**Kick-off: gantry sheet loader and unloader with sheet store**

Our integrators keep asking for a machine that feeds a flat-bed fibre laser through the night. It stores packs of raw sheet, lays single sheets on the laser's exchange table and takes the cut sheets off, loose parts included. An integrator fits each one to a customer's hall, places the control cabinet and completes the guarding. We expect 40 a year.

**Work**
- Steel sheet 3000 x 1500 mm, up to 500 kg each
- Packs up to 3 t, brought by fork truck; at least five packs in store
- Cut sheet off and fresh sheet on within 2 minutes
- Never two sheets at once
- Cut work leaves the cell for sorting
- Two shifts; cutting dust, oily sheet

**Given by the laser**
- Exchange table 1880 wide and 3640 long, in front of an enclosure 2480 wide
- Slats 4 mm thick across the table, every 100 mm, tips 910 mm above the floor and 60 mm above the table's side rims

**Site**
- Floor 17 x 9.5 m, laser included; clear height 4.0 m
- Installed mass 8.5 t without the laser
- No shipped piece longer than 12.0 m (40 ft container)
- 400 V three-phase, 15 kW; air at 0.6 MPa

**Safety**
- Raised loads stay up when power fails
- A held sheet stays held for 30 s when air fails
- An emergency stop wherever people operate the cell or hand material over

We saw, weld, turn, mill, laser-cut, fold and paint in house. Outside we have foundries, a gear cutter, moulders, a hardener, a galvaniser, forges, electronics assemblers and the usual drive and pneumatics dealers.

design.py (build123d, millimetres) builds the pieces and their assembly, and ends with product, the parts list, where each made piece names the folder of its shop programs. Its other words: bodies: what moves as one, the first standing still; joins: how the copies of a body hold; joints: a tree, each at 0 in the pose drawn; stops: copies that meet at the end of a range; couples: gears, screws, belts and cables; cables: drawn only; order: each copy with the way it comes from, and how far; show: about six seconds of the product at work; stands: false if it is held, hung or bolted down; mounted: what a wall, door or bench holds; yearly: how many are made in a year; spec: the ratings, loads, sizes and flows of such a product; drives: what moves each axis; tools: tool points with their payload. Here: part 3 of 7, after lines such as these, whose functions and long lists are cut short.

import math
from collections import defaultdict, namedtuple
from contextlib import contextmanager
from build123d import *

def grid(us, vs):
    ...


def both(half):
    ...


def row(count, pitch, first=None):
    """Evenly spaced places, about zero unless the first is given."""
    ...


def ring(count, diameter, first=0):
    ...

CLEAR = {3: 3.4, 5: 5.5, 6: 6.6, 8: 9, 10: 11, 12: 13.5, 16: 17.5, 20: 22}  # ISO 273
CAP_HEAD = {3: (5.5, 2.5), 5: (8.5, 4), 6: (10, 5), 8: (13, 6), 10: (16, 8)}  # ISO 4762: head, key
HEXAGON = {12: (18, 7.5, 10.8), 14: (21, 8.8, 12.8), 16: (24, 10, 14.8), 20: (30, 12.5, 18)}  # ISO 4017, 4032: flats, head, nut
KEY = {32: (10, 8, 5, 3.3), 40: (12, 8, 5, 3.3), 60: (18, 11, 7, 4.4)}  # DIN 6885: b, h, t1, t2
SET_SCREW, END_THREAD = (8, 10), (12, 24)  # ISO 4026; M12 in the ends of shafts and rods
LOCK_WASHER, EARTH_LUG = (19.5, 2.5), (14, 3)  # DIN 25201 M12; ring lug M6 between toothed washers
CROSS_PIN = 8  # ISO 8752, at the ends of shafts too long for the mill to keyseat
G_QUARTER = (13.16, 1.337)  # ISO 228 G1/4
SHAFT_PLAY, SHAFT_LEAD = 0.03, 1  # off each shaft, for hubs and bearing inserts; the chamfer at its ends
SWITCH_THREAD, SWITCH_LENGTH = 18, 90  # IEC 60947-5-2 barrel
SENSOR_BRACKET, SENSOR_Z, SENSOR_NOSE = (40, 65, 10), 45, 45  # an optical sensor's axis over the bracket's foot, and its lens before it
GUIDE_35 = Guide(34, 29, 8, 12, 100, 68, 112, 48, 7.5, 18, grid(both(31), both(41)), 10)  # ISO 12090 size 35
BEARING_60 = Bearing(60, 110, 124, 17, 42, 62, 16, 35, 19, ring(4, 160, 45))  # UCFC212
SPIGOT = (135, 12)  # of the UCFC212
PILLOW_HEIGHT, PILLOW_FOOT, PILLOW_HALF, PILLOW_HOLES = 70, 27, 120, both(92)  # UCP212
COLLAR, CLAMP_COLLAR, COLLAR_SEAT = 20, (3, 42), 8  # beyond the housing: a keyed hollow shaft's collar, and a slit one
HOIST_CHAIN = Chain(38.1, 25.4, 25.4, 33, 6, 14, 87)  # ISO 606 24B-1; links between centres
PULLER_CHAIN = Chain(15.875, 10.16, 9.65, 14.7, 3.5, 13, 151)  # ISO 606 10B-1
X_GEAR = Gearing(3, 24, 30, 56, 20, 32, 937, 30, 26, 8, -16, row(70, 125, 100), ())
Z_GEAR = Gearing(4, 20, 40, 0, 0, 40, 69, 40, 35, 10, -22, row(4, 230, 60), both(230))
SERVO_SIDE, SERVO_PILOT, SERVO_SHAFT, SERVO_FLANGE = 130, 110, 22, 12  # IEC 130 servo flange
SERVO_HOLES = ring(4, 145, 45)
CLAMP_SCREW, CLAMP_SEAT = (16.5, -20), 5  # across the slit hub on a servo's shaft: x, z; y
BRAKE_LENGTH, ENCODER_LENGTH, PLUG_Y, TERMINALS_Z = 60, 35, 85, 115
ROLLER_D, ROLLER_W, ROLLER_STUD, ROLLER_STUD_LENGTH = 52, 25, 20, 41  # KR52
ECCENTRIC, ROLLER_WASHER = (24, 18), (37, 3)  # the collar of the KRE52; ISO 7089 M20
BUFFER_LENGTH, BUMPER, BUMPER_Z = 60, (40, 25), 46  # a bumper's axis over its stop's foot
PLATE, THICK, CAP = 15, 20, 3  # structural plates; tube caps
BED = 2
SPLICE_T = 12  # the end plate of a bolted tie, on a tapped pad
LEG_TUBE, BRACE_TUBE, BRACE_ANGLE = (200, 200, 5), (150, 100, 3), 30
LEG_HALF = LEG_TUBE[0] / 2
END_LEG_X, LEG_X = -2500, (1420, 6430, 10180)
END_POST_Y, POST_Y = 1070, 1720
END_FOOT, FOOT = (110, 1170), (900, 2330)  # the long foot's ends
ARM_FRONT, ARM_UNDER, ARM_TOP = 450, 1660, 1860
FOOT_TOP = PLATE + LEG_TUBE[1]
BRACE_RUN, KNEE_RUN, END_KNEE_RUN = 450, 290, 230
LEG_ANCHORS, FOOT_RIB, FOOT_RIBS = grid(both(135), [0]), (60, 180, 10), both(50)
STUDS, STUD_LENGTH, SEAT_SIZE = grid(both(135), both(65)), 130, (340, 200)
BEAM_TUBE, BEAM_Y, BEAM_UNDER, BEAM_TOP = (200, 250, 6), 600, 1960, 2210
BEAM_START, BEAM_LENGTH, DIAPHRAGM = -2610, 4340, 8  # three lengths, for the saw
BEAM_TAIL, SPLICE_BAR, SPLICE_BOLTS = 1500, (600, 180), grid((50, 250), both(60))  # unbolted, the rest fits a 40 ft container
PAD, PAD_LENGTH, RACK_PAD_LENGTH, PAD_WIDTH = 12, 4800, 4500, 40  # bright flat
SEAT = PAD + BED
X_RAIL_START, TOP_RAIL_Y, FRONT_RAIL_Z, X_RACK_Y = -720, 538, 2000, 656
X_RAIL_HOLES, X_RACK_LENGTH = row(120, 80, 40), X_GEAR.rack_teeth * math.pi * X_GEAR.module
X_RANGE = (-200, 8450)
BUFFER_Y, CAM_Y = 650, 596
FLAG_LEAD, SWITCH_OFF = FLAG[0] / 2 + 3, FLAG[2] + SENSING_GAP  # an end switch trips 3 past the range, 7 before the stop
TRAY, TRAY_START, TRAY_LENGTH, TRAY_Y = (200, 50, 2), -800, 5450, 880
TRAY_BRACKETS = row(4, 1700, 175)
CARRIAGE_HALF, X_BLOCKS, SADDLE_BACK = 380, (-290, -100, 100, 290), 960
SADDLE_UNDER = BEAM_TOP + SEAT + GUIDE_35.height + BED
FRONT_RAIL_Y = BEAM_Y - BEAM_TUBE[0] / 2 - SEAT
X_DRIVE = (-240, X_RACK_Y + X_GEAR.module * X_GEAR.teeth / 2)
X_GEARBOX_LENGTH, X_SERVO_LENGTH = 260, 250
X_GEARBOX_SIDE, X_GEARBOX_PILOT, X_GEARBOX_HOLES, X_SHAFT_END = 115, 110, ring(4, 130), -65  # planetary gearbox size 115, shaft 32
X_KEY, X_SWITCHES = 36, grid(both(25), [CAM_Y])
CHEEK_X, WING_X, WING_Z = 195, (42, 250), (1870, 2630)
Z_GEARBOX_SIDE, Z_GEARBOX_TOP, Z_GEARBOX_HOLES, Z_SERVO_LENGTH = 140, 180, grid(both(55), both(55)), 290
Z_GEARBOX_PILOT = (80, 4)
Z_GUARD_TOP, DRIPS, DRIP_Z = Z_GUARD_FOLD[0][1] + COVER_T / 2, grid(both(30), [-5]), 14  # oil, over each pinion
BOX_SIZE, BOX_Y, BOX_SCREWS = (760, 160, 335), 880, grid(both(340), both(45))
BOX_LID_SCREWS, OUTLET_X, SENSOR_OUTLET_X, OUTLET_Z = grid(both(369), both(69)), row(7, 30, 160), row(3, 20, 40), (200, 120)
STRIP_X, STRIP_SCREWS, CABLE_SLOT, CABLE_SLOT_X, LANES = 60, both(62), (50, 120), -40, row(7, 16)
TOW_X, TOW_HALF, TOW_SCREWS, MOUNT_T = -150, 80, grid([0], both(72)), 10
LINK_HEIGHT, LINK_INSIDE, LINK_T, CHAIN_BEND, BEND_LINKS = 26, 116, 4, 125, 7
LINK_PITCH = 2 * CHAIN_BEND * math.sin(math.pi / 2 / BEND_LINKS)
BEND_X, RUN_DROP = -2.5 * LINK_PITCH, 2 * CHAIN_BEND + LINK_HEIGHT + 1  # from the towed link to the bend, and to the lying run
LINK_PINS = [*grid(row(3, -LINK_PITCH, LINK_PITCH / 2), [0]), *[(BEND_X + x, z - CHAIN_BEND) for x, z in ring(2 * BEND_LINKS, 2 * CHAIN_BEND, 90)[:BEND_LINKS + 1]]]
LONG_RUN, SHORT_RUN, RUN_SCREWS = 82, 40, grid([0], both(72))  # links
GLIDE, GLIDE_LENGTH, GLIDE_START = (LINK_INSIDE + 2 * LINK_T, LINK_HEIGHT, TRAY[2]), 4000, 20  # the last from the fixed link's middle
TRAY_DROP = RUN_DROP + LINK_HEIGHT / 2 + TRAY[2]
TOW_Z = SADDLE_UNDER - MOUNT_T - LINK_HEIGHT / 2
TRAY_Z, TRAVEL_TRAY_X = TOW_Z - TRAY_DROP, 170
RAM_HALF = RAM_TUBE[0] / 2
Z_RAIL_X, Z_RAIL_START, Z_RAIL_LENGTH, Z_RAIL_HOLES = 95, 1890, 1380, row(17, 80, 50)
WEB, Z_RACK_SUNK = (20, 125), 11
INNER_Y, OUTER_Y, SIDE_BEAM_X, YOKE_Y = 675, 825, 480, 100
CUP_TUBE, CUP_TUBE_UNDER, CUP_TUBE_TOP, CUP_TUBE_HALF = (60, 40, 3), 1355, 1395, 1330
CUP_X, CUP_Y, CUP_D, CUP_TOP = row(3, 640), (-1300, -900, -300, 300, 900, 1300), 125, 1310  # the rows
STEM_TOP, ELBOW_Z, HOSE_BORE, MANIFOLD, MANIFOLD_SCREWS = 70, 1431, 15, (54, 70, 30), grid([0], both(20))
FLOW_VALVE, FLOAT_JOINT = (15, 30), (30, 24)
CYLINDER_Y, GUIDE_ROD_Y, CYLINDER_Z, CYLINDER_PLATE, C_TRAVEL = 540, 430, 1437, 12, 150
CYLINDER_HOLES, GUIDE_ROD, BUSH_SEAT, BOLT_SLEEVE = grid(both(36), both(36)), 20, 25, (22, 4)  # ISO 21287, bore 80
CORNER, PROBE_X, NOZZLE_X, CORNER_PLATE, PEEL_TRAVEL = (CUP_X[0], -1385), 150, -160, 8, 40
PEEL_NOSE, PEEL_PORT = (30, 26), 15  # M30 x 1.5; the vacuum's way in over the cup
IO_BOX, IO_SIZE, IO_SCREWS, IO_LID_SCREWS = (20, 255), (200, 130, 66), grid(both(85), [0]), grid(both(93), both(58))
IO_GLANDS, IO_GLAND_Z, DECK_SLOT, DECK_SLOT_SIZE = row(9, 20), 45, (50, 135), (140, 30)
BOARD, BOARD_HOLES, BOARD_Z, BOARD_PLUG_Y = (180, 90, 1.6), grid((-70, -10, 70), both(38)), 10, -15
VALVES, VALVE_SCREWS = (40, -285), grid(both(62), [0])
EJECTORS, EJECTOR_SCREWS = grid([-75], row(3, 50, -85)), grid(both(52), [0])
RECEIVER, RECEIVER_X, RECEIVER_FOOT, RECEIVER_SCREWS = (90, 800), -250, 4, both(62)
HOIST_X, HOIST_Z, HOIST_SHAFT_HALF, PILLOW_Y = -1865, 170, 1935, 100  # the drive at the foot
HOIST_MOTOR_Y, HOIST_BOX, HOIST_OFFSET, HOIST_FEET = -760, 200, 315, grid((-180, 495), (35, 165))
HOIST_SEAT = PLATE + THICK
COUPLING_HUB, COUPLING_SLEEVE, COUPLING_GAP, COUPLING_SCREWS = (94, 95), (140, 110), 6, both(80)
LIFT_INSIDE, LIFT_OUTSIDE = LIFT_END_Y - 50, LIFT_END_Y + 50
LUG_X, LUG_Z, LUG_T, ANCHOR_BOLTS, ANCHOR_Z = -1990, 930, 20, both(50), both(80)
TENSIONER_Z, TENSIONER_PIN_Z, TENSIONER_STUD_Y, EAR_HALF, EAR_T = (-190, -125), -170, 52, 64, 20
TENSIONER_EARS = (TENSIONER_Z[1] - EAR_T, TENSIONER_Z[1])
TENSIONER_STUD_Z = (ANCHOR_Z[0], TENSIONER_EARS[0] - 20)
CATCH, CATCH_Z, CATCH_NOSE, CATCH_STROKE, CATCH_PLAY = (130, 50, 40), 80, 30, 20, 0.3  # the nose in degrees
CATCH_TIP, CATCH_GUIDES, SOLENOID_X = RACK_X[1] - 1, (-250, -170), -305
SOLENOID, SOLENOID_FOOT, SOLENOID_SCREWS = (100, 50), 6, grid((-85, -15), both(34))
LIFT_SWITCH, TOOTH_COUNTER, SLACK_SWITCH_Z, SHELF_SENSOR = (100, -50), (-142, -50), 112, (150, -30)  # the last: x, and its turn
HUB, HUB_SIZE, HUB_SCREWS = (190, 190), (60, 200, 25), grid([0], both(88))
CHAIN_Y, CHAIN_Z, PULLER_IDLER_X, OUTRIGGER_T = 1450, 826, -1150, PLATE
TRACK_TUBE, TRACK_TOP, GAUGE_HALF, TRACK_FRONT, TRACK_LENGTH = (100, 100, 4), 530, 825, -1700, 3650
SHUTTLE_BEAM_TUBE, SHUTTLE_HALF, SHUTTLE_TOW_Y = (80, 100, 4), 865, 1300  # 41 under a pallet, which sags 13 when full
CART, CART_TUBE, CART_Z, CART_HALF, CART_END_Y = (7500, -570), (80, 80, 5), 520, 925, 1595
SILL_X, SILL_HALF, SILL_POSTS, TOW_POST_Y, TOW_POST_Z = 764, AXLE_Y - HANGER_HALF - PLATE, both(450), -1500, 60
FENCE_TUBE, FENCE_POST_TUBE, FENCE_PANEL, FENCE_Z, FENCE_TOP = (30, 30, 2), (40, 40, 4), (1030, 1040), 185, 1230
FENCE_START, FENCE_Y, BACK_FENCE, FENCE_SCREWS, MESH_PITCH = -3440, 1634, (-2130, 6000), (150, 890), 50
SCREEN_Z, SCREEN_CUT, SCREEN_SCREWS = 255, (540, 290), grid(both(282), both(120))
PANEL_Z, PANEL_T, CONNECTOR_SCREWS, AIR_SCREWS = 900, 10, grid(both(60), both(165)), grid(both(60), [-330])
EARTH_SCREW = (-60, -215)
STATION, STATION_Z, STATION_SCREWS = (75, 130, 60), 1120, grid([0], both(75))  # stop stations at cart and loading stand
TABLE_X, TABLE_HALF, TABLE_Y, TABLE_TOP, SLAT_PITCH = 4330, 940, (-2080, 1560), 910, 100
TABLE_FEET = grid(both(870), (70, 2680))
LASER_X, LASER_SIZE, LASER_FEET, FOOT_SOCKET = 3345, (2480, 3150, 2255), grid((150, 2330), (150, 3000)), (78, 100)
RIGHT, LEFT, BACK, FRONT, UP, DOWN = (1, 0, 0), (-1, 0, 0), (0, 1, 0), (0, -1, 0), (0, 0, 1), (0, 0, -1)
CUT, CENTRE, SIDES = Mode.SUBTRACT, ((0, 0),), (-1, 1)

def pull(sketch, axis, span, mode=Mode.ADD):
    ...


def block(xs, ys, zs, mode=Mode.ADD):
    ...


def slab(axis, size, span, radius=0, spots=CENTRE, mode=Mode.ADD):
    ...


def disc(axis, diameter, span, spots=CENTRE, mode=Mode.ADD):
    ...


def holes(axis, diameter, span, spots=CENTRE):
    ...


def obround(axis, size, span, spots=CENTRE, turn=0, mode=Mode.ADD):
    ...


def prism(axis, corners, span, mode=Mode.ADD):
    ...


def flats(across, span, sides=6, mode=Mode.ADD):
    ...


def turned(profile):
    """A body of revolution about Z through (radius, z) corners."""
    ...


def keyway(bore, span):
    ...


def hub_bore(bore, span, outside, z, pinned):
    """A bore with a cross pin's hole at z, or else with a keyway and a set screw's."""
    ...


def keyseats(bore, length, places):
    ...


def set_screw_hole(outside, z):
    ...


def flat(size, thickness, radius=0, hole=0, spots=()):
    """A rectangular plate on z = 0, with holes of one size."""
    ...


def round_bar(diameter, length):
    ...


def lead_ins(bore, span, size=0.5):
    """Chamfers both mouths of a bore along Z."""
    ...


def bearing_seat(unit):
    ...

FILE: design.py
def make_pillow_housing():
    """Its foot lies toward -Y."""
    unit, foot = BEARING_60, (-PILLOW_HEIGHT, PILLOW_FOOT - PILLOW_HEIGHT)
    with BuildPart() as housing:
        disc("Z", unit.boss + 6, (0, unit.top))
        block(both(120), foot, (unit.top / 2 - 30, unit.top / 2 + 30))
        bearing_seat(unit)
        holes("Y", CLEAR[16], foot, grid(PILLOW_HOLES, [unit.top / 2]))
    return housing.part


def make_bearing_insert(unit):
    with BuildPart() as insert:
        disc("Z", unit.race - 0.1, (5.05, unit.top - 3.05))
        disc("Z", unit.bore + 16, (2, unit.collar))
        holes("Z", unit.bore, (0, unit.collar))
        lead_ins(unit.bore, (2, unit.collar))
        set_screw_hole(unit.bore + 16, unit.collar - 7)
    return insert.part


def make_track_roller(eccentric=False):
    """Stud and turning ring are one piece"""
    with BuildPart() as roller:
        turned([(0, -ROLLER_STUD_LENGTH), (ROLLER_STUD / 2, -ROLLER_STUD_LENGTH), (ROLLER_STUD / 2, 0), (16, 0), (16, 1), (ROLLER_D / 2, 1),
                (ROLLER_D / 2, ROLLER_W), (0, ROLLER_W)])
        flats(10, (ROLLER_W - 8, ROLLER_W), mode=CUT)
        if eccentric:
            disc("Z", ECCENTRIC[0], (-ECCENTRIC[1], 0))  # its offset of 1 is left out
    return roller.part


def pitch_radius(chain):
    return chain.pitch / 2 / math.sin(math.pi / chain.teeth)


def sprocket_teeth(chain):
    """The toothed rim about z = 0, and the shoulders on which the chain's plates lie."""
    radius, width = pitch_radius(chain), both(chain.inside / 2 - 0.5)
    disc("Z", 2 * radius + 0.5 * chain.roller, width)
    holes("Z", 1.15 * chain.roller, width, ring(chain.teeth, 2 * radius + 0.15 * chain.roller))
    disc("Z", 2 * radius - chain.plate_h - 0.1, both(chain.inside / 2 + chain.plate_t + 1))


def make_sprocket(chain, bore, hub, pinned=False):
    with BuildPart() as wheel:
        sprocket_teeth(chain)
        disc("Z", 1.7 * bore, hub)
        hub_bore(bore, hub, 1.7 * bore, hub[1] - 12, pinned)
        lead_ins(bore, hub)
    return wheel.part


def make_idler_sprocket():
    with BuildPart() as wheel:
        sprocket_teeth(PULLER_CHAIN)
        holes("Z", 20.1, both(20))
    return wheel.part


def make_idler_stud():
    face, side = CHAIN_Y + OUTRIGGER_T - LIFT_INSIDE, PULLER_CHAIN.inside / 2 + PULLER_CHAIN.plate_t + 1.05
    with BuildPart() as stud:
        turned([(0, face - 14), (6, face - 14), (6, face), (14, face), (14, -side), (10, -side), (10, side), (0, side)])
        flats(24, (side, side + 8))
    return stud.part


def make_chain(chain):
    """A loop round (0, 0) and a second centre along +X. The links on the sprockets are a plain band"""
    radius, length = pitch_radius(chain), chain.links * chain.pitch
    pins = grid(row(chain.links - 5, chain.pitch, 3 * chain.pitch), both(radius))
    with BuildPart() as loop:
        with BuildSketch(mode=Mode.PRIVATE) as plates:
            with Locations((length / 2, 0)):
                SlotCenterToCenter(length, 2 * radius + chain.plate_h)
                SlotCenterToCenter(length, 2 * radius - chain.plate_h, mode=CUT)
        for side in SIDES:
            pull(plates, "Z", (side * chain.inside / 2, side * (chain.inside / 2 + chain.plate_t)))
    return loop.part.fuse(*[Solid.make_cylinder(chain.roller / 2, chain.inside, Plane((x, y, -chain.inside / 2))) for x, y in pins])


def chain_line():
    """From the lug's face to the hoist chain's pins."""
    return HOIST_X - pitch_radius(HOIST_CHAIN) - LUG_X


def tensioner_studs():
    return grid([chain_line()], both(TENSIONER_STUD_Y))


def chain_fork(span, pin_z, ears):
    """The pin's head and nut stand on the cheeks; its shank lies in the chain's end link."""
    inside = HOIST_CHAIN.inside / 2 + HOIST_CHAIN.plate_t + 0.5
    block((0, 58), both(32), span)
    block((0, 58), both(EAR_HALF), ears)
    disc("Y", 22, both(40), [(chain_line(), pin_z)])
    block((22, 58), both(inside), span, CUT)


def make_chain_anchor():
    """The elevator hangs on it by the chain's upper end. Its two studs draw the tensioner up; they flank the chain, so its pull doesn't bend them."""
    with BuildPart() as anchor:
        chain_fork(ANCHOR_Z, SLACK_SWITCH_Z - 2 * HOIST_CHAIN.pitch, (ANCHOR_Z[0], ANCHOR_Z[0] + EAR_T))
        disc("Z", 12, TENSIONER_STUD_Z, tensioner_studs())
        holes("X", 16, (0, 22), grid([0], ANCHOR_BOLTS))
    return anchor.part


def make_chain_tensioner():
    """Holds the chain's lower end, on which the drive pulls if it runs on once the elevator stands on its catches."""
    with BuildPart() as tensioner:
        chain_fork(TENSIONER_Z, TENSIONER_PIN_Z, TENSIONER_EARS)
        holes("Z", CLEAR[12], TENSIONER_EARS, tensioner_studs())
    return tensioner.part


def make_gear_coupling():
    """Two crowned hubs in a toothed sleeve, which take 1.5 degrees each; they are one piece here"""
    (hub, length), (sleeve, width), bore = COUPLING_HUB, COUPLING_SLEEVE, BEARING_60.bore
    span = both(length + COUPLING_GAP / 2)
    with BuildPart() as coupling:
        disc("Z", hub, span)
        disc("Z", sleeve, both(width / 2))
        keyway(bore, span)
        lead_ins(bore, span)
        for z in COUPLING_SCREWS:
            set_screw_hole(hub, z)
    return coupling.part


# ================================================================ bought: motors and gearboxes


def make_servo_stator(length):
    """Origin: the flange's face. The power plug stands toward +Y."""
    with BuildPart() as stator:
        disc("Z", SERVO_PILOT - 0.04, (-5, 0))
        slab("Z", (SERVO_SIDE, SERVO_SIDE), (0, SERVO_FLANGE), 8)
        flats(SERVO_SIDE, (SERVO_FLANGE, length), 8)
        disc("Y", 30, (0, PLUG_Y), [(0, length - 30)])
        holes("Z", 72, (30, length - 20))
        holes("Z", SERVO_SHAFT + 0.1, (-5, length))
        holes("Z", CLEAR[8], (0, SERVO_FLANGE), SERVO_HOLES)
    return stator.part


def make_servo_rotor(length):
    """Shaft, magnets, brake disc and code disc."""
    with BuildPart() as rotor:
        disc("Z", SERVO_SHAFT, (-50, length + BRAKE_LENGTH + 15))
        disc("Z", 70, (40, length - 30))
        disc("Z", 90, (length + 10, length + 18))
        disc("Z", 50, (length + BRAKE_LENGTH + 12, length + BRAKE_LENGTH + 15))
    return rotor.part


def make_servo_brake():
    with BuildPart() as brake:
        flats(SERVO_SIDE - 4, (0, BRAKE_LENGTH), 8)
        holes("Z", 94, (9.5, 18.5))
        holes("Z", SERVO_SHAFT + 4, (0, BRAKE_LENGTH))
    return brake.part


def make_servo_encoder():
    with BuildPart() as encoder:
        turned([(30, 0), (45, 0), (45, ENCODER_LENGTH - 8), (37, ENCODER_LENGTH), (0, ENCODER_LENGTH), (0, 22), (30, 22)])
        disc("Y", 20, (35, PLUG_Y), [(0, 14)])
    return encoder.part


def make_gearbox_sun(reach):
    """Origin: the motor's flange. The slit hub clamps the motor's shaft."""
    with BuildPart() as sun:
        disc("Z", 44, (-60, -8))
        disc("Z", 26, (-reach, -60))
        holes("Z", SERVO_SHAFT, (-54, -8))
        block((0, 22), both(1), (-54, -8), CUT)
        holes("Y", 5, (-22, 0), [CLAMP_SCREW])
        holes("Y", CLEAR[5], (0, CLAMP_SEAT), [CLAMP_SCREW])
        holes("Y", 9.5, (CLAMP_SEAT, 22), [CLAMP_SCREW])
    return sun.part


def make_x_gearbox():
    top, pilot, body = X_GEARBOX_LENGTH, X_GEARBOX_PILOT / 2, X_GEARBOX_SIDE / 2 - 1
    with BuildPart() as housing:
        turned([(0, -12), (pilot, -12), (pilot, 0), (body, 0), (body, top - 45), (0, top - 45)])
        with BuildSketch(mode=Mode.PRIVATE) as flange:
            RectangleRounded(X_GEARBOX_SIDE, X_GEARBOX_SIDE, 10, rotation=45)
        pull(flange, "Z", (0, SERVO_FLANGE))
        slab("Z", (SERVO_SIDE, SERVO_SIDE), (top - 45, top), 8)
        holes("Z", 45.1, (-12, top))
        holes("Z", 98, (80, 195))  # ring gear
        holes("Z", 50, (195, top))
        holes("Z", SERVO_PILOT, (top - 6, top))
        holes("Z", CLEAR[8], (0, SERVO_FLANGE), X_GEARBOX_HOLES)
        holes("Z", 14, (SERVO_FLANGE, top), X_GEARBOX_HOLES)
        holes("Z", 8, (top - 20, top), SERVO_HOLES)
        holes("Y", 12, (0, SERVO_SIDE), [(CLAMP_SCREW[0], top + CLAMP_SCREW[1])])
    return housing.part


def make_x_planet_carrier():
    with BuildPart() as carrier:
        seat = (X_GEAR.bore - SHAFT_PLAY) / 2
        turned([(0, X_SHAFT_END), (seat, X_SHAFT_END), (seat, -PLATE), (22.5, -PLATE), (22.5, 85), (48, 85), (48, 100), (0, 100)])
        disc("Z", 33, (100, 190), ring(3, 61))
        keyseats(X_GEAR.bore, X_KEY, [(X_SHAFT_END - PLATE) / 2])
    return carrier.part


def make_z_gearbox():
    """Origin: the hollow shaft's axis in the mounting face; the motor stands toward +Y."""
    side, top, middle = Z_GEARBOX_SIDE, Z_GEARBOX_TOP, [(0, Z_GEARBOX_SIDE / 2)]
    with BuildPart() as housing:
        slab("Z", (side, side), (0, side), 8)
        disc("Y", 126, (side / 2, top - 40), middle)
        slab("Y", (SERVO_SIDE, SERVO_SIDE), (top - 40, top), 8, middle)
        disc("Z", Z_GEARBOX_PILOT[0] - 0.04, (-Z_GEARBOX_PILOT[1], 0))
        holes("Z", 60.1, (-side, side))
        holes("Z", 116, (24, side - 24))
        holes("Y", 50, (0, top), middle)
        holes("Y", SERVO_PILOT, (top - 6, top), middle)
        holes("Y", 8, (top - 20, top), [(x, side / 2 + z) for x, z in SERVO_HOLES])
        holes("Z", 10, (0, 20), Z_GEARBOX_HOLES)
        holes("Z", 12, (side / 2, side), [(-CLAMP_SCREW[0], top + CLAMP_SCREW[1])])
    return housing.part


def make_z_bevel_wheel():
    length = CHEEK_X - WEB[0] / 2 - Z_GEAR.face
    with BuildPart() as wheel:
        turned([(0, 0), (30, 0), (30, 30), (55, 30), (55, 48), (42, 56), (30, 56), (30, length), (0, length)])
        keyway(Z_GEAR.bore, (0, length))
    return wheel.part


def make_worm_gearmotor(worm):
    """Origin: the hollow shaft's axis in the mounting face; the worm lies toward +Y, the braked motor toward -X."""
    axis, neck = [(worm.offset, worm.width / 2)], -worm.half - 20
    with BuildPart() as case:
        slab("Z", (2 * worm.half, worm.half + worm.offset + 42), (0, worm.width), 20, [(0, (worm.offset + 42 - worm.half) / 2)])
        disc("X", 76, (neck, -worm.half + 20), axis)
        disc("X", 160, (neck - 12, neck), axis)
        disc("X", 140, (neck - 190, neck - 12), axis)
        disc("X", 156, (neck - 290, neck - 190), axis)  # brake and fan
        block((neck - 140, neck - 50), (worm.offset - 45, worm.offset + 45), (worm.width / 2, worm.width / 2 + TERMINALS_Z))
        holes("Z", worm.bore + 16.1, (0, worm.width))
        holes("Z", 1.6 * worm.offset, (worm.width / 2 - 16, worm.width / 2 + 16))
        holes("Z", worm.screw, (0, 22), worm.holes)
    return case.part


def make_worm_wheel(worm):
    """Two screws draw the hollow shaft's slit collar shut on the driven shaft, which so needs neither keyseat nor cross hole."""
    bore, radius, (near, far) = worm.bore - SHAFT_PLAY, worm.collar / 2, (worm.width + z for z in CLAMP_COLLAR)
    with BuildPart() as wheel:
        disc("Z", worm.bore + 16, (0.5, far))
        disc("Z", worm.wheel, (worm.width / 2 - 15.9, worm.width / 2 + 15.9))
        disc("Z", worm.collar, (near, far))
        holes("Z", bore, (0, far))
        lead_ins(bore, (0.5, far))
        block((0, radius), both(1), (near, far), CUT)
        block((0, radius), both(radius), (near - 1.5, near), CUT)
        holes("Y", worm.screw, (-radius, 0), worm.clamp_screws)
        holes("Y", CLEAR[worm.screw], (0, COLLAR_SEAT), worm.clamp_screws)
        holes("Y", CAP_HEAD[worm.screw][0] + 1, (COLLAR_SEAT, radius), worm.clamp_screws)
    return wheel.part


def make_hoist_gear_wheel():
    bore, length = BEARING_60.bore, HOIST_BOX + COLLAR
    with BuildPart() as wheel:
        disc("Z", bore + 16, (0.5, length))
        disc("Z", 245, (HOIST_BOX / 2 - 15.9, HOIST_BOX / 2 + 15.9))
        hub_bore(bore, (0, length), bore + 16, length - COLLAR / 2, pinned=False)
        lead_ins(bore, (0.5, length))
    return wheel.part


def make_hoist_gearmotor():
    """Origin: the hollow shaft's axis in the gearbox's face; the foot lies toward -Y."""
    foot, motor = (HOIST_SEAT - HOIST_Z, HOIST_SEAT - HOIST_Z + PILLOW_FOOT), [(HOIST_OFFSET, 0)]
    with BuildPart() as case:
        obround("Z", (HOIST_OFFSET + 290, 290), (0, HOIST_BOX), [(HOIST_OFFSET / 2, 0)])
        block((-205, HOIST_OFFSET + 205), foot, (0, HOIST_BOX))
        disc("Z", 240, (HOIST_BOX, HOIST_BOX + 340), motor)
        disc("Z", 260, (HOIST_BOX + 340, HOIST_BOX + 500), motor)  # brake, encoder and fan
        block((HOIST_OFFSET - 70, HOIST_OFFSET + 70), (0, 175), (HOIST_BOX + 80, HOIST_BOX + 220))
        holes("Z", BEARING_60.bore + 16.1, (0, HOIST_BOX))
        holes("Z", 250, (HOIST_BOX / 2 - 16, HOIST_BOX / 2 + 16))
        holes("Y", CLEAR[16], foot, HOIST_FEET)
    return case.part

# ================================================================ bought: air and vacuum


def make_cylinder_barrel():
    with BuildPart() as barrel:
        slab("Z", (96, 96), (0, C_TRAVEL + 54), 10)
        holes("Z", 80, (15, C_TRAVEL + 39))
        holes("Z", 20.1, (0, 15))
        holes("Z", 10, (0, 20), CYLINDER_HOLES)
    return barrel.part


def make_cylinder_piston():
    end = CUP_TUBE_TOP + FLOAT_JOINT[1] - CYLINDER_Z
    with BuildPart() as piston:
        disc("Z", 79.9, (C_TRAVEL + 15, C_TRAVEL + 39))
        disc("Z", 20, (end, C_TRAVEL + 15))
        holes("Z", 12, (end, end + 24))
    return piston.part


def make_floating_joint():
    """Its stud may shift 1 and lean 4 degrees in its body; they are one piece here"""
    diameter, height = FLOAT_JOINT
    with BuildPart() as joint:
        turned([(6, 0), (diameter / 2, 0), (diameter / 2, height - 4), (9, height), (6, height), (6, height + 16), (0, height + 16),
                (0, height - 2), (6, height - 2)])
    return joint.part


def make_cup_stem():
    """Origin: under the cup tube. The sprung plunger is hollow, and takes the hose at its top."""
    drop = CUP_TOP - CUP_TUBE_UNDER
    coils = [(radius, z + step) for z in row(5, 6, drop + 5) for radius, step in ((7, 0), (10, 3))]
    with BuildPart() as stem:
        turned([(2.5, drop - 9), (G_QUARTER[0] / 2, drop - 9), (G_QUARTER[0] / 2, drop), (11, drop), (11, drop + 5), *coils,
                (7, -10), (8, -10), (8, 58), (6, 58), (6, STEM_TOP), (2.5, STEM_TOP)])
        flats(HEXAGON[16][0], (-10, 0))
        holes("Z", 5, (-10, 0))
    return stem.part


def make_hose_elbow():
    """Origin: on the hose's line, over the stem. The hose comes from -Y through the flow valve, which shuts if the cup draws air."""
    stem, (valve, length) = CUP_TUBE_UNDER + STEM_TOP - ELBOW_Z, FLOW_VALVE
    with BuildPart() as elbow:
        flats(17, (stem - 10, 9))
        disc("Y", valve, (-length, 0))
        holes("Z", 12, (stem - 10, stem))
        holes("Z", 5, (stem, 3))
        holes("Y", 4, (-length, 0))
    return elbow.part


def make_vacuum_manifold():
    with BuildPart() as manifold:
        slab("Z", MANIFOLD[:2], (0, MANIFOLD[2]), 3)
        holes("Z", CLEAR[5], (0, 8), MANIFOLD_SCREWS)
        holes("Z", 10, (8, MANIFOLD[2]), MANIFOLD_SCREWS)
    return manifold.part


def make_suction_cup():
    lip, port = CUP_D / 2, G_QUARTER[0] / 2
    with BuildPart() as cup:
        turned([(port, 0), (port, -18), (lip - 16, -20), (lip - 3, -30), (lip, -30), (lip - 12, -14), (16, -8), (16, 0)])
    return cup.part


def make_peel_barrel():
    nose, length = PEEL_NOSE
    with BuildPart() as barrel:
        turned([(6.05, -length), (nose / 2, -length), (nose / 2, 0), (19, 0), (19, PEEL_TRAVEL + 70), (0, PEEL_TRAVEL + 70),
                (0, PEEL_TRAVEL + 25), (16, PEEL_TRAVEL + 25), (16, 15), (6.05, 15)])
    return barrel.part


def make_peel_piston():
    """The ball joint over the cup lets it tilt with the sheet's corner; it is one piece with the rod"""
    drop = CUP_TOP - CUP_TUBE_TOP - CORNER_PLATE
    with BuildPart() as piston:
        turned([(0, drop - 9), (G_QUARTER[0] / 2, drop - 9), (G_QUARTER[0] / 2, drop), (12, drop), (12, drop + 7), (8, drop + 11),
                (8, drop + 20), (6, drop + 20), (6, 15), (15.95, 15), (15.95, 25), (0, 25)])
        holes("Z", 5, (drop - 9, drop + PEEL_PORT + 3))
        holes("X", 4, (0, 8), [(0, drop + PEEL_PORT)])
    return piston.part


def make_thickness_probe():
    with BuildPart() as probe:
        turned([(0, -118), (SWITCH_THREAD / 2, -118), (SWITCH_THREAD / 2, 0), (18, 0), (18, 60), (0, 60)])
    return probe.part


def make_air_nozzle():
    with BuildPart() as nozzle:
        turned([(0, -120), (5, -120), (5, -20), (6, -20), (6, 0), (10, 0), (10, 25), (3, 25), (3, -117), (0, -117)])
        holes("X", 3, (0, 6), [(0, -113)])
    return nozzle.part


def make_valve_block():
    with BuildPart() as valves:
        slab("Z", (140, 70), (0, 8), 4)
        slab("Z", (108, 70), (8, 30))
        slab("Z", (16, 66), (30, 70), 2, grid(row(6, 18), [0]))
        holes("Z", CLEAR[5], (0, 8), VALVE_SCREWS)
    return valves.part


def make_ejector():
    with BuildPart() as ejector:
        slab("Z", (120, 26), (0, 8), 3)
        slab("Z", (86, 26), (8, 70), 3)
        disc("Z", 20, (70, 105), [(25, 0)])  # silencer
        holes("Z", CLEAR[5], (0, 8), EJECTOR_SCREWS)
    return ejector.part


def make_air_receiver():
    """Origin: between its feet, on their faces. It keeps the ejectors going for 40 s if the air fails."""
    (diameter, length), feet = RECEIVER, both(YOKE_Y)
    with BuildPart() as receiver:
        disc("Y", diameter, both(length / 2), [(0, -diameter / 2 - RECEIVER_FOOT + 1)])
        fillet(receiver.edges().filter_by(GeomType.CIRCLE), 25)
        slab("Z", (150, 30), (-RECEIVER_FOOT, 0), 4, grid([0], feet))
        holes("Z", CLEAR[6], (-RECEIVER_FOOT, 0), grid(RECEIVER_SCREWS, feet))
    return receiver.part


def make_air_unit():
    """Origin: between its screws on the panel; +Y is up."""
    with BuildPart() as unit:
        slab("Z", (140, 40), (0, 4), 4)
        block(both(48), both(30), (4, 80))
        disc("Y", 46, (-120, 80), [(0, 45)])
        disc("Z", 44, (80, 98))  # gauge
        holes("Z", CLEAR[6], (0, 4), [(x, 0) for x, _ in AIR_SCREWS])
    return unit.part


def make_drip_nipple(through):
    """The oil line comes from +X; a tee lets it go on."""
    with BuildPart() as nipple:
        flats(17, (0, DRIP_Z + 8))
        disc("Z", 12, (-15, 0))
        holes("Z", 3, (-15, DRIP_Z))
        holes("X", 4.2, (-10 if through else -2, 10), [(0, DRIP_Z)])
    return nipple.part


def make_lubricator():
    with BuildPart() as lubricator:
        turned([(0, -20), (6, -20), (6, 0), (25, 0), (38, 20), (38, 120), (30, 130), (0, 130)])
    return lubricator.part


# ================================================================ bought: electrics, mesh, and the laser


def make_proximity_switch():
    """Origin: its sensing face."""
    return round_bar(SWITCH_THREAD, SWITCH_LENGTH)


def make_catch_solenoid():
    """Origin: on its foot, under its front face."""
    (length, side), axis = SOLENOID, [(0, SOLENOID[1] / 2 + CATCH_PLAY)]
    with BuildPart() as solenoid:
        block((-length, 0), both(side / 2), (0, side))
        block((-length, 0), both(42), (0, SOLENOID_FOOT))
        holes("X", 16.2, (-10, 0), axis)
        holes("X", 25.2, (-50 - CATCH_STROKE, -10), axis)
        holes("Z", CLEAR[6], (0, SOLENOID_FOOT), SOLENOID_SCREWS)
    return solenoid.part


def make_catch_plunger():
    """Origin: on the bolt's tail. The spring behind it is part of the solenoid."""
    rod = CATCH_TIP - CATCH[0] - SOLENOID_X + 10
    with BuildPart() as plunger:
        turned([(0, -15), (5, -15), (5, 0), (8, 0), (8, rod), (12.5, rod), (12.5, rod + 40), (0, rod + 40)])
    return plunger.part


def make_sensor_hub():
    width, length, height = HUB_SIZE
    with BuildPart() as hub:
        slab("Z", (width, length), (0, 4), 6)
        slab("Z", (width, length - 44), (4, height), 4)
        holes("Z", 12, (height - 10, height), grid(both(15), row(5, 30)))  # M12 sockets
        holes("Z", CLEAR[6], (0, 4), HUB_SCREWS)
    return hub.part


def make_stop_station():
    """On its plate, +Y up: a stop button over an acknowledge button."""
    width, height, depth = STATION
    with BuildPart() as station:
        slab("Z", (width, height + 40), (0, 4), 6)
        slab("Z", (width, height), (4, depth), 6)
        disc("Z", 29, (depth, depth + 14), grid([0], both(28)))
        disc("Z", 40, (depth + 14, depth + 28), [(0, 28)])
        holes("Z", CLEAR[6], (0, 4), STATION_SCREWS)
    return station.part


def make_terminal_box():
    width, depth, height = BOX_SIZE
    with BuildPart() as box:
        slab("Z", (width, depth), (0, height - 2), 5)
        slab("Z", (width - 3, depth - 3), (1.5, height), 3.5, mode=CUT)
        slab("Z", (20, 20), (height - 14, height - 2), spots=BOX_LID_SCREWS)
        holes("Z", 6, (height - 14, height), BOX_LID_SCREWS)
        holes("Z", CLEAR[6], (0, 2), BOX_SCREWS + grid([STRIP_X], STRIP_SCREWS))
        slab("Z", CABLE_SLOT, (0, 2), 12, [(CABLE_SLOT_X, TRAY_Y - BOX_Y)], CUT)
        for size, places, z in zip((20, 12), (OUTLET_X, SENSOR_OUTLET_X), OUTLET_Z):  # glands
            disc("Y", size + 4, (-depth / 2 - 15, -depth / 2), grid(places, [z]))
            holes("Y", size - 5, (-depth, 0), grid(places, [z]))
    return box.part


def make_terminal_box_lid():
    return flat(BOX_SIZE[:2], 2, 5, CLEAR[6], BOX_LID_SCREWS)


def make_energy_chain():
    """Origin: in its towed link. Each chain is drawn as two pieces, this bend that travels and the run that lies in the tray"""
    pins, edge, outside = [Vector(pin) for pin in LINK_PINS], LINK_HEIGHT / 2, LINK_INSIDE / 2 + LINK_T
    places = [Pos((a + b) / 2) * Rot(0, 0, math.degrees(math.atan2((b - a).Y, (b - a).X))) for a, b in zip(pins, pins[1:])]
    with BuildPart() as chain:
        with BuildSketch(mode=Mode.PRIVATE) as cheeks:
            with Locations(*places):
                RectangleRounded(LINK_PITCH - 2, LINK_HEIGHT, 6)
            with Locations(*pins):
                Circle(edge - LINK_T)
        with BuildSketch(mode=Mode.PRIVATE) as crossbars:
            with Locations(*places), Locations(*grid([0], both(edge - LINK_T / 2))):
                Rectangle(16, LINK_T)
        for side in SIDES:
            pull(cheeks, "Y", (side * LINK_INSIDE / 2, side * outside))
        pull(crossbars, "Y", both(outside))
        slab("Z", (24, 2 * TOW_HALF), (edge - LINK_T, edge))
        holes("Z", CLEAR[5], (0, edge), TOW_SCREWS)
    return chain.part


def fixed_link(count):
    """From the bend to the middle of a lying run's last link."""
    return (count - 0.5) * LINK_PITCH


def make_lying_run(count):
    """Origin: under the bend, at half its height."""
    edge, outside, middles = LINK_HEIGHT / 2, LINK_INSIDE / 2 + LINK_T, row(count, LINK_PITCH, LINK_PITCH / 2)
    ears, ear_z = [(fixed_link(count) + x, y) for x, y in RUN_SCREWS], (MOUNT_T - edge, MOUNT_T + LINK_T - edge)
    with BuildPart() as run:
        slab("X", (LINK_T, LINK_HEIGHT), (0, fixed_link(count) + 12), spots=grid(both(outside - LINK_T / 2), [0]))
        slab("Y", (4, LINK_HEIGHT), both(outside), spots=grid(row(count - 1, LINK_PITCH, LINK_PITCH), [edge + LINK_T]), mode=CUT)
        slab("Y", (16, LINK_T), both(outside), spots=grid(middles[:-1], [LINK_T / 2 - edge]) + grid(middles[3:], [edge - LINK_T / 2]))
        slab("Y", (32, 2 * MOUNT_T), both(outside), spots=[(fixed_link(count), -edge)], mode=CUT)
        slab("Z", (24, 24), ear_z, spots=ears)
        holes("Z", CLEAR[5], ear_z, ears)
    return run.part


def make_cable_entry():
    """Origin: on the terminal box's floor. Its skirt lines the saddle's slot, in which the cables finish their turn."""
    hem = -PLATE - 1.5
    with BuildPart() as entry:
        slab("Z", CABLE_SLOT, (hem, 0), 12)
        slab("Z", [side - 6 for side in CABLE_SLOT], (hem, -6), 9, mode=CUT)
        slab("Z", [side + 16 for side in CABLE_SLOT], (0, PLATE), 16)
        holes("Z", 13, (-6, PLATE), grid([0], LANES))
    return entry.part


def make_grommet(hole, length):
    """The rubber sleeve is 1 larger than its hole, and holds by that squeeze."""
    bore, sleeve, collar = (hole / 2 + step for step in (-2.5, 0.5, 4))
    with BuildPart() as grommet:
        turned([(bore, -length), (sleeve - 1, -length), (sleeve, 2 - length), (sleeve, 0), (collar, 0), (collar, 2), (bore, 2)])
    return grommet.part


def make_slot_grommet(slot, wall):
    """A lip on each side of a wall that lies under z = 0."""
    with BuildPart() as grommet:
        obround("Z", slot, (-wall, 0))
        for span in ((0, 2), (-wall - 2, -wall)):
            obround("Z", [side + 3 for side in slot], span)
        obround("Z", [side - 5 for side in slot], (-wall - 2, 2), mode=CUT)
    return grommet.part


def make_terminal_strip():
    with BuildPart() as strip:
        slab("Z", (35, 140), (0, 6.5))  # EN 60715 rail
        slab("Z", (60, 8), (6.5, 65), spots=grid([0], row(12, 9)))
        holes("Z", CLEAR[5], (0, 6.5), grid([0], STRIP_SCREWS))
    return strip.part


def make_connector_box():
    """On the panel, +Y up. The cabinet's leads plug into the three sockets."""
    with BuildPart() as box:
        slab("Z", (160, 360), (0, 4), 6)
        slab("Z", (160, 300), (4, 110), 8)
        slab("Z", (110, 45), (110, 135), 6, grid([0], row(3, 90)))
        slab("Z", (96, 33), (115, 135), 3, grid([0], row(3, 90)), CUT)
        holes("Z", CLEAR[6], (0, 4), CONNECTOR_SCREWS)
    return box.part


def make_board_box():
    width, depth, height = IO_SIZE
    with BuildPart() as box:
        slab("Z", (width, depth), (0, height), 6)
        slab("Z", (width - 6, depth - 6), (3, height), 3, mode=CUT)
        disc("Z", 11, (3, height), IO_LID_SCREWS)
        disc("Z", 7, (3, BOARD_Z), BOARD_HOLES)
        holes("Z", 3, (height - 10, height), IO_LID_SCREWS)
        holes("Z", 3, (2, BOARD_Z), BOARD_HOLES)
        holes("Z", CLEAR[5], (0, 3), IO_SCREWS)
        disc("Y", 18, (-depth / 2 - 14, -depth / 2), grid(IO_GLANDS, [IO_GLAND_Z]))
        holes("Y", 11, (-depth, 0), grid(IO_GLANDS, [IO_GLAND_Z]))
    return box.part


def make_board_box_lid():
    return flat(IO_SIZE[:2], 3, 6, CLEAR[3], IO_LID_SCREWS)


def make_touch_panel():
    """Origin: the back of its bezel."""
    with BuildPart() as panel:
        slab("Z", (SCREEN_CUT[0] + 50, SCREEN_CUT[1] + 30), (0, 12), 8)
        slab("Z", (SCREEN_CUT[0] - 10, SCREEN_CUT[1] - 10), (11, 12), mode=CUT)
        slab("Z", (SCREEN_CUT[0] - 2, SCREEN_CUT[1] - 2), (-50, 0), 4)
        holes("Z", 5, (0, 10), SCREEN_SCREWS)
    return panel.part


def make_button(head, height):
    with BuildPart() as button:
        turned([(0, -50), (10, -50), (10, -16), (11, -16), (11, 0), (15, 0), (15, height - 10), (head / 2, height - 9),
                (head / 2, height - 2), (head / 2 - 3, height), (0, height)])
    return button.part


def make_thin_nut(size, across, height):
    with BuildPart() as nut:
        flats(across, (0, height))
        holes("Z", size, (0, height))
    return nut.part


def make_fence_mesh():
    openings = [Wire.make_rect(MESH_PITCH - 3, MESH_PITCH - 3, Plane((x, y, 0))) for x, y in grid(row(20, MESH_PITCH), row(20, MESH_PITCH))]
    return Solid.extrude(Face(Wire.make_rect(FENCE_PANEL[0] - 20, FENCE_PANEL[1] - 20), openings), (0, 0, 3))


def make_exchange_table():
    """Origin: on the floor under the middle of its front. Two shuttle decks lie one over the other."""
    length, rim = TABLE_Y[1] - TABLE_Y[0], TABLE_TOP - 60
    with BuildPart() as table:
        block(both(TABLE_HALF), (0, length), (270, rim))
        block(both(TABLE_HALF - 130), (80, length - 80), (rim - 80, rim), CUT)
        slab("X", (4, 140), both(TABLE_HALF - 130), spots=grid(row(35, SLAT_PITCH, 130), [TABLE_TOP - 70]))
        block(both(TABLE_HALF), (0, 80), (rim, TABLE_TOP))
        slab("Y", (2 * TABLE_HALF - 160, 110), (0, 60), spots=grid([0], (570, 780)), mode=CUT)
        for side in SIDES:
            slab("X", (length - 160, 16), (side * (TABLE_HALF - 10), side * TABLE_HALF), spots=grid([length / 2], (480, 660)), mode=CUT)
        slab("Z", (140, 140), (FOOT_SOCKET[0], 270), spots=TABLE_FEET)
        for side, (_, y), way in zip((-1, -1, 1, 1), TABLE_FEET, (1, -1, 1, -1)):  # the aprons sweep down to the legs
            prism("X", [(y + way * 70, 190), (y + way * 470, 270), (y + way * 70, 270)], (side * (TABLE_HALF - 20), side * TABLE_HALF))
            prism("Y", [(side * (TABLE_HALF - x), z) for x, z in ((140, 190), (440, 270), (140, 270))], (y - way * 70, y - way * 50))
        holes("Z", CLEAR[16], FOOT_SOCKET, TABLE_FEET)
    return table.part


def make_laser_enclosure():
    width, depth, height = LASER_SIZE
    with BuildPart() as laser:
        block((0, width), (0, depth), (FOOT_SOCKET[0], height))
        holes("Z", CLEAR[16], FOOT_SOCKET, LASER_FEET)
        slab("Y", (2 * TABLE_HALF - 160, 160), (0, 200), spots=[(TABLE_X - LASER_X, TABLE_TOP + 20)], mode=CUT)
        slab("Y", (12, 1150), (0, 8), spots=grid((1190, 2130), [1650]), mode=CUT)
        slab("X", (12, 2100), (0, 8), spots=grid(row(2, 1050, 1050), [1170]), mode=CUT)
    return laser.part


# ================================================================ erection plan
# Every copy is put in the order in which the cell is built: where it goes, on which link, and what it is welded to.
# Screws and set screws on all that moves or turns go in with medium thread locker.
# The frames are welded and painted in parts that fit a container, and are bolted together on site: the beam and its tail,
# the tower's two end frames and its ties, the portal's posts and its lintel.

PLACES, BODIES, JOINS, ORDER, ANCHORED = defaultdict(list), defaultdict(list, frame=[]), [], [], []
links, benches = ["frame"], [ORDER]
TURN, FLIP = Rot(0, 0, 180), Rot(180, 0, 0)
HAND_ROOM, FRONT_BACK = 150, list(zip(SIDES, ("front", "back")))


def at(x, y, z, up=UP, along=None):
    """A place whose Z points `up` and whose X points `along`."""
    return Location(Plane((x, y, z), along or (BACK if up[0] else RIGHT), up))


def spread(place, spots, z=0):
    return [place * Pos(u, v, z) for u, v in spots]


def heading(axis):
    return [round(v, 3) for v in axis.direction]


@contextmanager
def link(name):
    links.append(name)
    yield
    links.pop()


@contextmanager
def bench(name, *path):
    """What is put inside is built aside, and then goes in along the path (given from its place outward)."""
    benches.append([])
    yield
    steps = benches.pop()
    benches[-1] += [{"group": name, "steps": steps}, {"put": ["@" + name], "path": path}]


def copy_of(piece, place, body=None):
    PLACES[piece].append(place)
    name = f"{piece}-{len(PLACES[piece])}"
    BODIES[body or links[-1]].append(name)
    return name


def put(piece, places, way=None, *welded_to, travel=HAND_ROOM, body=None, **words):
    """Puts copies from `way`, or else along their own Z. The copies in each list of `welded_to` are shared out among them."""
    places = places if isinstance(places, list) else [places]
    names, steps = [copy_of(piece, place, body) for place in places], defaultdict(list)
    for k, (name, place) in enumerate(zip(names, places)):
        steps[tuple(way or heading(place.z_axis))].append(name)
        JOINS.extend([name, mates[k * len(mates) // len(names)], "weld"] for mates in welded_to)  # MAG fillets
    straight = not {"path", "in_place"} & set(words)
    benches[-1] += [{"put": some, **({"from": side, "travel": travel} if straight else {}), **words} for side, some in steps.items()]
    return names


def put_unit(parts, way, travel=HAND_ROOM):
    """The parts of one bought unit, each as (piece, place, link)."""
    names = [copy_of(*part) for part in parts]
    benches[-1].append({"put": names, "from": way, "travel": travel})
    return names


def close_ends(piece, tubes, axis, *marks):
    """Welds a cap onto each tube at these marks along its own axis."""
    places = [PLACES[kind][int(number) - 1] for kind, number in (name.split("-") for name in tubes)]
    return put(piece, [place * at(*Vector(axis) * mark, tuple(Vector(axis) * (1 if mark > 0 else -1))) for place in places for mark in marks], None, tubes, travel=30)


def grommets(piece, places, way, walls, travel=60):
    JOINS.extend([name, walls[k * len(walls) // len(places)], "press"] for k, name in enumerate(put(piece, places, way, travel=travel)))


def bed(piece, places, cast_on):
    JOINS.extend([name, cast_on[k * len(cast_on) // len(places)], "glue"] for k, name in enumerate(put(piece, places, in_place="poured")))


def block_tops(runners, guide):
    return [runner * Pos(0, 0, guide.height) * FLIP for runner in runners]


def rivet_nuts(d, places, walls):
    JOINS.extend([name, walls[k * len(walls) // len(places)], "crimp"] for k, name in enumerate(put(f"Rivet nut M{d}", places, travel=40)))


def anchor(places, spots, **way_in):
    ANCHORED.extend(put("Floor anchor", [spot for place in places for spot in spread(place, spots)], travel=60, **way_in))


def lock(hub, bore, z, body=None):
    put("Set screw M8x10", hub * at(0, (bore - SHAFT_PLAY) / 2 + SET_SCREW[1], z, BACK), travel=50, body=body)


def key(line, bore, length, places, body=None):
    width, height, depth, _ = KEY[bore]
    put(f"Key {width}x{height}x{length}", [line * Pos(bore / 2 - depth, 0, z) for z in places], heading(line.x_axis), travel=40, body=body)


def cross_pins(shaft, line, bore, places, hubs, body):
    length = bore + 15
    pins = put(f"Cross pin {CROSS_PIN}x{length}", [line * at(0, length / 2, z, FRONT) for z in places], travel=60, body=body)
    JOINS.extend([pin, mate, "press"] for pin, hub in zip(pins, hubs) for mate in (hub, *shaft))


def flange_bearing(unit, place, body, way=None):
    put_unit([(f"Flange housing {unit.bore}", place, None), (f"Bearing insert {unit.bore}", place, body)], way or heading(place.z_axis), unit.boss if way else unit.collar + 6 + SPIGOT[1] * (unit is BEARING_60))
    put(f"Bolt M{unit.bolt}x{unit.bolt_length}", spread(place, unit.holes, unit.flange), travel=40)


WORM_SCREWS = {8: "Cap screw M8x25", 10: "Cap screw M10x30"}


def worm_gearmotor(name, worm, place, plate, body, way, **screws_way_in):
    _, wheel = put_unit([(f"{name} gearmotor", place, None), (f"{name} worm wheel", place, body)], way, 250)
    put(WORM_SCREWS[worm.screw], spread(place * FLIP, worm.holes, plate), travel=35, **screws_way_in)
    return wheel


def clamp_collar(wheel, shaft, worm, place, body):
    put(WORM_SCREWS[worm.screw], [place * at(x, COLLAR_SEAT, z, BACK) for x, z in worm.clamp_screws], travel=70, body=body)
    JOINS.append([wheel, *shaft, "clamp"])


def screw_rail(rail, guide, seat, places, pad):
    bed(f"{rail} bed", [seat], pad)
    put(rail, seat, travel=40)
    put("Cap screw M8x30" if guide is GUIDE_35 else "Cap screw M6x25", spread(seat, grid(places, [0]), guide.rail_h - guide.sunk), travel=45)


def barrel_switches(faces, nut, piece="Proximity switch"):
    """Each is screwed in from behind its face, and locked `nut` from it."""
    put(piece, faces, travel=100)
    put("Switch nut", [face * Pos(0, 0, nut) for face in faces], travel=SWITCH_LENGTH)


def laser_sensors(brackets):
    barrel_switches([bracket * at(SENSOR_NOSE, 0, SENSOR_Z, LEFT) for bracket in brackets], SENSOR_NOSE + SENSOR_BRACKET[2] / 2, "Laser sensor")


def stop_station(plate):
    put("Stop station", plate * Pos(0, 0, PANEL_T))
    put("Button screw M6x12", spread(plate, STATION_SCREWS, PANEL_T + 4))


X_TOW = Pos(TOW_X, TRAY_Y, TOW_Z)
SHUTTLE_TOW = at(TRAVEL_TRAY_X, SHUTTLE_TOW_Y, TRACK_TOP + TRAY_DROP, UP, BACK)
CART_TOW = at(CART[0] + TRAVEL_TRAY_X, CART[1] + TOW_POST_Y, PLATE + TRAY_DROP, UP, BACK)
CART_STATION = at(LEG_X[1], POST_Y + LEG_HALF, STATION_Z, BACK, LEFT)
LOADING_STATION = at(FENCE_START + TRACK_TUBE[0] / 2, FENCE_Y + TRACK_TUBE[1] / 2, STATION_Z, BACK, LEFT)


def lay_run(piece, count, tow, tray):
    run = tow * Pos(BEND_X, 0, -RUN_DROP)
    anchors = spread(run * Pos(fixed_link(count), 0, 0), RUN_SCREWS, -LINK_HEIGHT / 2)
    put("Run anchor", anchors, UP, tray)
    put(piece, run, travel=60)
    put("Button screw M5x10", [place * Pos(0, 0, MOUNT_T + LINK_T) for place in anchors], travel=60)


def hang_bend(tow):
    put("Energy chain", tow, heading((tow * TURN).x_axis), travel=200)
    put("Button screw M5x10", spread(tow * FLIP, TOW_SCREWS, LINK_T - LINK_HEIGHT / 2), travel=60)


def weld_tow_arm(tow, way, chassis):
    put("Tow arm", tow * Pos(0, 0, LINK_HEIGHT / 2), way, chassis)


def tie_faces(middle, half, along=BACK):
    """The faces of the two posts between which a bolted tie lies along X."""
    return [middle * at(end * half, 0, 0, (-end, 0, 0), along) for end in SIDES]


def bolt_tie(piece, middle, faces, plate, bolts, way, brackets=()):
    with bench(f"{piece} {len(PLACES[piece]) + 1}", way):
        tie = put(piece, middle)
        put(plate, [face * Pos(0, 0, PLATE + SPLICE_T) * FLIP for face in faces], None, tie, travel=30)
        put("Sensor bracket", list(brackets), None, tie)
    put("Bolt M12x25", [spot for face in faces for spot in spread(face, bolts, PLATE + SPLICE_T)], travel=40)


def fit_servo(axis, place, length, sun):
    body = f"{axis.lower()} rotor"
    parts = put_unit([(f"{axis} servo stator", place, None), (f"{axis} servo rotor", place, body),
                      (f"{axis} servo brake", place * Pos(0, 0, length), None),
                      (f"{axis} servo encoder", place * Pos(0, 0, length + BRAKE_LENGTH), None)], UP)
    put("Cap screw M8x25", spread(place, SERVO_HOLES, SERVO_FLANGE))
    put("Cap screw M5x16", place * at(CLAMP_SCREW[0], CLAMP_SEAT, CLAMP_SCREW[1], BACK), travel=90, body=body)
    JOINS.append([sun, parts[1], "clamp"])


def connector_box(panel):
    put("Connector box", panel * Pos(0, 0, PANEL_T))
    put("Button screw M6x12", spread(panel, CONNECTOR_SCREWS, PANEL_T + 4))
    put("Earth lug", panel * Pos(*EARTH_SCREW, PANEL_T))
    put("Button screw M6x12", panel * Pos(*EARTH_SCREW, PANEL_T + EARTH_LUG[1]))


def erect_leg(x):
    end = x == END_LEG_X
    kind, post_y, (toe, heel) = ("End leg", END_POST_Y, END_FOOT) if end else ("Leg", POST_Y, FOOT)
    lean = Rot(-BRACE_ANGLE, 0, 0) * Pos(0, BRACE_TUBE[1] / 2, 0)
    plates, seat = [Pos(x, y, 0) for y in (toe + 80, heel - 80)], Pos(x, BEAM_Y, ARM_TOP)
    panel = at(x + LEG_HALF, post_y, PANEL_Z, RIGHT)
    with bench(f"leg at {x}", (0, 0, 300)):
        foot = put(f"{kind} foot", Pos(x, toe, FOOT_TOP - LEG_HALF))
        ANCHORED.extend(put("Leg plate", plates, DOWN, foot))
        put("Foot rib", [plates[0] * at(side * LEG_HALF, y, PLATE, UP, (side, 0, 0)) for side, y in grid(SIDES, FOOT_RIBS)], UP, foot, ANCHORED[-2:-1])
        post = put("Leg post", Pos(x, post_y, FOOT_TOP), UP, foot)
        arm = put(f"{kind} arm", Pos(x, ARM_FRONT, ARM_TOP - LEG_HALF), UP, post)
        put("Leg brace", Pos(x, post_y, FOOT_TOP) * Rot(0, 0, 0 if end else 180) * Pos(0, -LEG_HALF - BRACE_RUN, 0) * lean, LEFT, foot, post, travel=200)
        put(f"{kind} knee", Pos(x, post_y - LEG_HALF - (END_KNEE_RUN if end else KNEE_RUN), ARM_UNDER) * Rot(0, 180, 0) * lean, LEFT, arm, post, travel=200)
        close_ends("Leg cap", foot, BACK, 0, heel - toe)
        close_ends("Leg cap", arm, BACK, 0, post_y + LEG_HALF - ARM_FRONT)
        put("Seat plate", seat, UP, arm)
        if x == LEG_X[-1]:
            put("Service panel", panel, RIGHT, post)
        if x == LEG_X[1]:
            put("Station plate", CART_STATION, BACK, post)
            stop_station(CART_STATION)
    anchor(plates, LEG_ANCHORS)
    if x == LEG_X[-1]:
        connector_box(panel)
        put("Air unit", panel * Pos(0, AIR_SCREWS[0][1], PANEL_T))
        put("Button screw M6x12", spread(panel, AIR_SCREWS, PANEL_T + 4))


X_SEATS = [Pos(X_RAIL_START, TOP_RAIL_Y, BEAM_TOP + SEAT), at(X_RAIL_START, FRONT_RAIL_Y, FRONT_RAIL_Z, FRONT)]
X_RUNNERS = [seat * Pos(x - X_RAIL_START, 0, 0) for seat in X_SEATS for x in X_BLOCKS]
Z_SEATS = [at(x, RAM_HALF + SEAT, Z_RAIL_START, BACK, UP) for x in both(Z_RAIL_X)]

def erect_beam():
    legs, middle = [Pos(x, BEAM_Y, 0) for x in (END_LEG_X, *LEG_X)], (BEAM_UNDER + BEAM_TOP) / 2
    studs = [stud for leg in legs for stud in spread(leg, STUDS)]
    rack = Pos(X_DRIVE[0] - 30 * math.pi * X_GEAR.module, X_RACK_Y, BEAM_TOP + SEAT)
    reach = CARRIAGE_HALF + BUFFER_LENGTH + 10
    diaphragms = [Pos(x, BEAM_Y, middle) for x in row(4, BEAM_LENGTH + DIAPHRAGM, BEAM_START)]
    splice, web = diaphragms[0] * Pos(DIAPHRAGM + BEAM_TAIL, 0, 0), BEAM_TUBE[0] / 2
    splice_bolts = [at(x, side * web, z, (0, side, 0)) for side in SIDES for x, z in SPLICE_BOLTS]
    brackets = [Pos(X_RANGE[0] - reach, BUFFER_Y, BEAM_TOP), Pos(X_RANGE[1] + reach, BUFFER_Y, BEAM_TOP) * TURN]
    with bench("beam", (0, 0, 300)):
        lengths = put("Beam head", splice)
        for place in diaphragms[1:-1]:
            lengths += put("Beam length", place * Pos(DIAPHRAGM, 0, 0), RIGHT, put("Beam diaphragm", place, RIGHT, lengths[-1:]))
        put("Beam diaphragm", diaphragms[-1], RIGHT, lengths[-1:])

        def weld_on(piece, places, way=None, length=0):
            under = [[lengths[int((place.position.X + x - BEAM_START) // (BEAM_LENGTH + DIAPHRAGM))] for place in places] for x in {0, length}]
            return put(piece, places, way, *under)

        plates, trays = [leg * Pos(0, 0, BEAM_UNDER - THICK) for leg in legs], []
        weld_on("Beam plate", plates[1:], DOWN)
        for half in range(2):
            pads = weld_on("Rail pad", [seat * Pos(half * PAD_LENGTH, 0, 0) for seat in X_SEATS], length=PAD_LENGTH)
            weld_on("Rail shoulder", [seat * Pos(half * PAD_LENGTH, -GUIDE_35.rail_w / 2 - BED, -SEAT) for seat in X_SEATS], length=PAD_LENGTH)
            rack_pad = weld_on("Rack pad", [rack * Pos(half * RACK_PAD_LENGTH, X_GEAR.screw_y, 0)], length=RACK_PAD_LENGTH)
            start = TRAY_START + half * TRAY_LENGTH
            arms = weld_on("Tray bracket", [Pos(start + x, BEAM_Y + BEAM_TUBE[0] / 2, TRAY_Z) for x in TRAY_BRACKETS], BACK)
            trays += put("Cable tray", Pos(start, TRAY_Y, TRAY_Z), UP, *[[arm] for arm in arms])
        stops = weld_on("Buffer bracket", brackets)
        put("Buffer rib", [bracket * at(-PLATE, y, 0, LEFT, UP) for bracket in brackets for y in both(30)], UP, stops, lengths[::2])
        weld_on("Switch flag", [Pos(end + x + side * FLAG_LEAD, y, BEAM_TOP) for side, end, (x, y) in zip(SIDES, X_RANGE, X_SWITCHES)])
        with bench("beam tail", (-400, 0, 0)):
            tail = put("Beam tail", splice * TURN)
            put("Beam diaphragm", diaphragms[0], LEFT, tail)
            put("Beam plate", plates[0], DOWN, tail)
            put("Splice bar", [splice * at(0, side * (web - BEAM_TUBE[2]), 0, (0, -side, 0)) for side in SIDES], RIGHT, travel=350)
            put("Bolt M16x25", [splice * TURN * place for place in splice_bolts])
        put("Bolt M16x25", [splice * place for place in splice_bolts])
        glide = X_TOW * at(BEND_X + fixed_link(LONG_RUN) + GLIDE_START, 0, LINK_HEIGHT / 2 - RUN_DROP, DOWN)
        put("Glide channel", glide, UP, trays[:1], trays[1:])  # stitch welds
        lay_run("Beam run", LONG_RUN, X_TOW, trays[:1])
        put("Levelling stud", [stud * Pos(0, 0, BEAM_UNDER - 1) for stud in studs], DOWN)
        for z in (BEAM_UNDER - THICK - HEXAGON[20][2], ARM_TOP + THICK):  # the stud's lock nut, then the levelling nut
            put("Nut M20", [stud * Pos(0, 0, z) for stud in studs], DOWN)
    put("Nut M20", [stud * Pos(0, 0, ARM_TOP) * FLIP for stud in studs])
    for seat, pad in zip(X_SEATS, pads):
        screw_rail("X rail", GUIDE_35, seat, X_RAIL_HOLES, [pad])
    with link("carriage"):
        bed("X block bed", block_tops(X_RUNNERS, GUIDE_35), put("Guide block 35", X_RUNNERS, LEFT, travel=1200))
    bed("X rack bed", [rack], rack_pad)
    put("X rack", rack)
    put("Cap screw M8x40", spread(rack, grid(X_GEAR.holes, [X_GEAR.screw_y]), X_GEAR.rack_w))
    put("Buffer", [bracket * at(0, 0, SADDLE_UNDER + PLATE / 2 - BEAM_TOP, RIGHT) for bracket in brackets], travel=40)
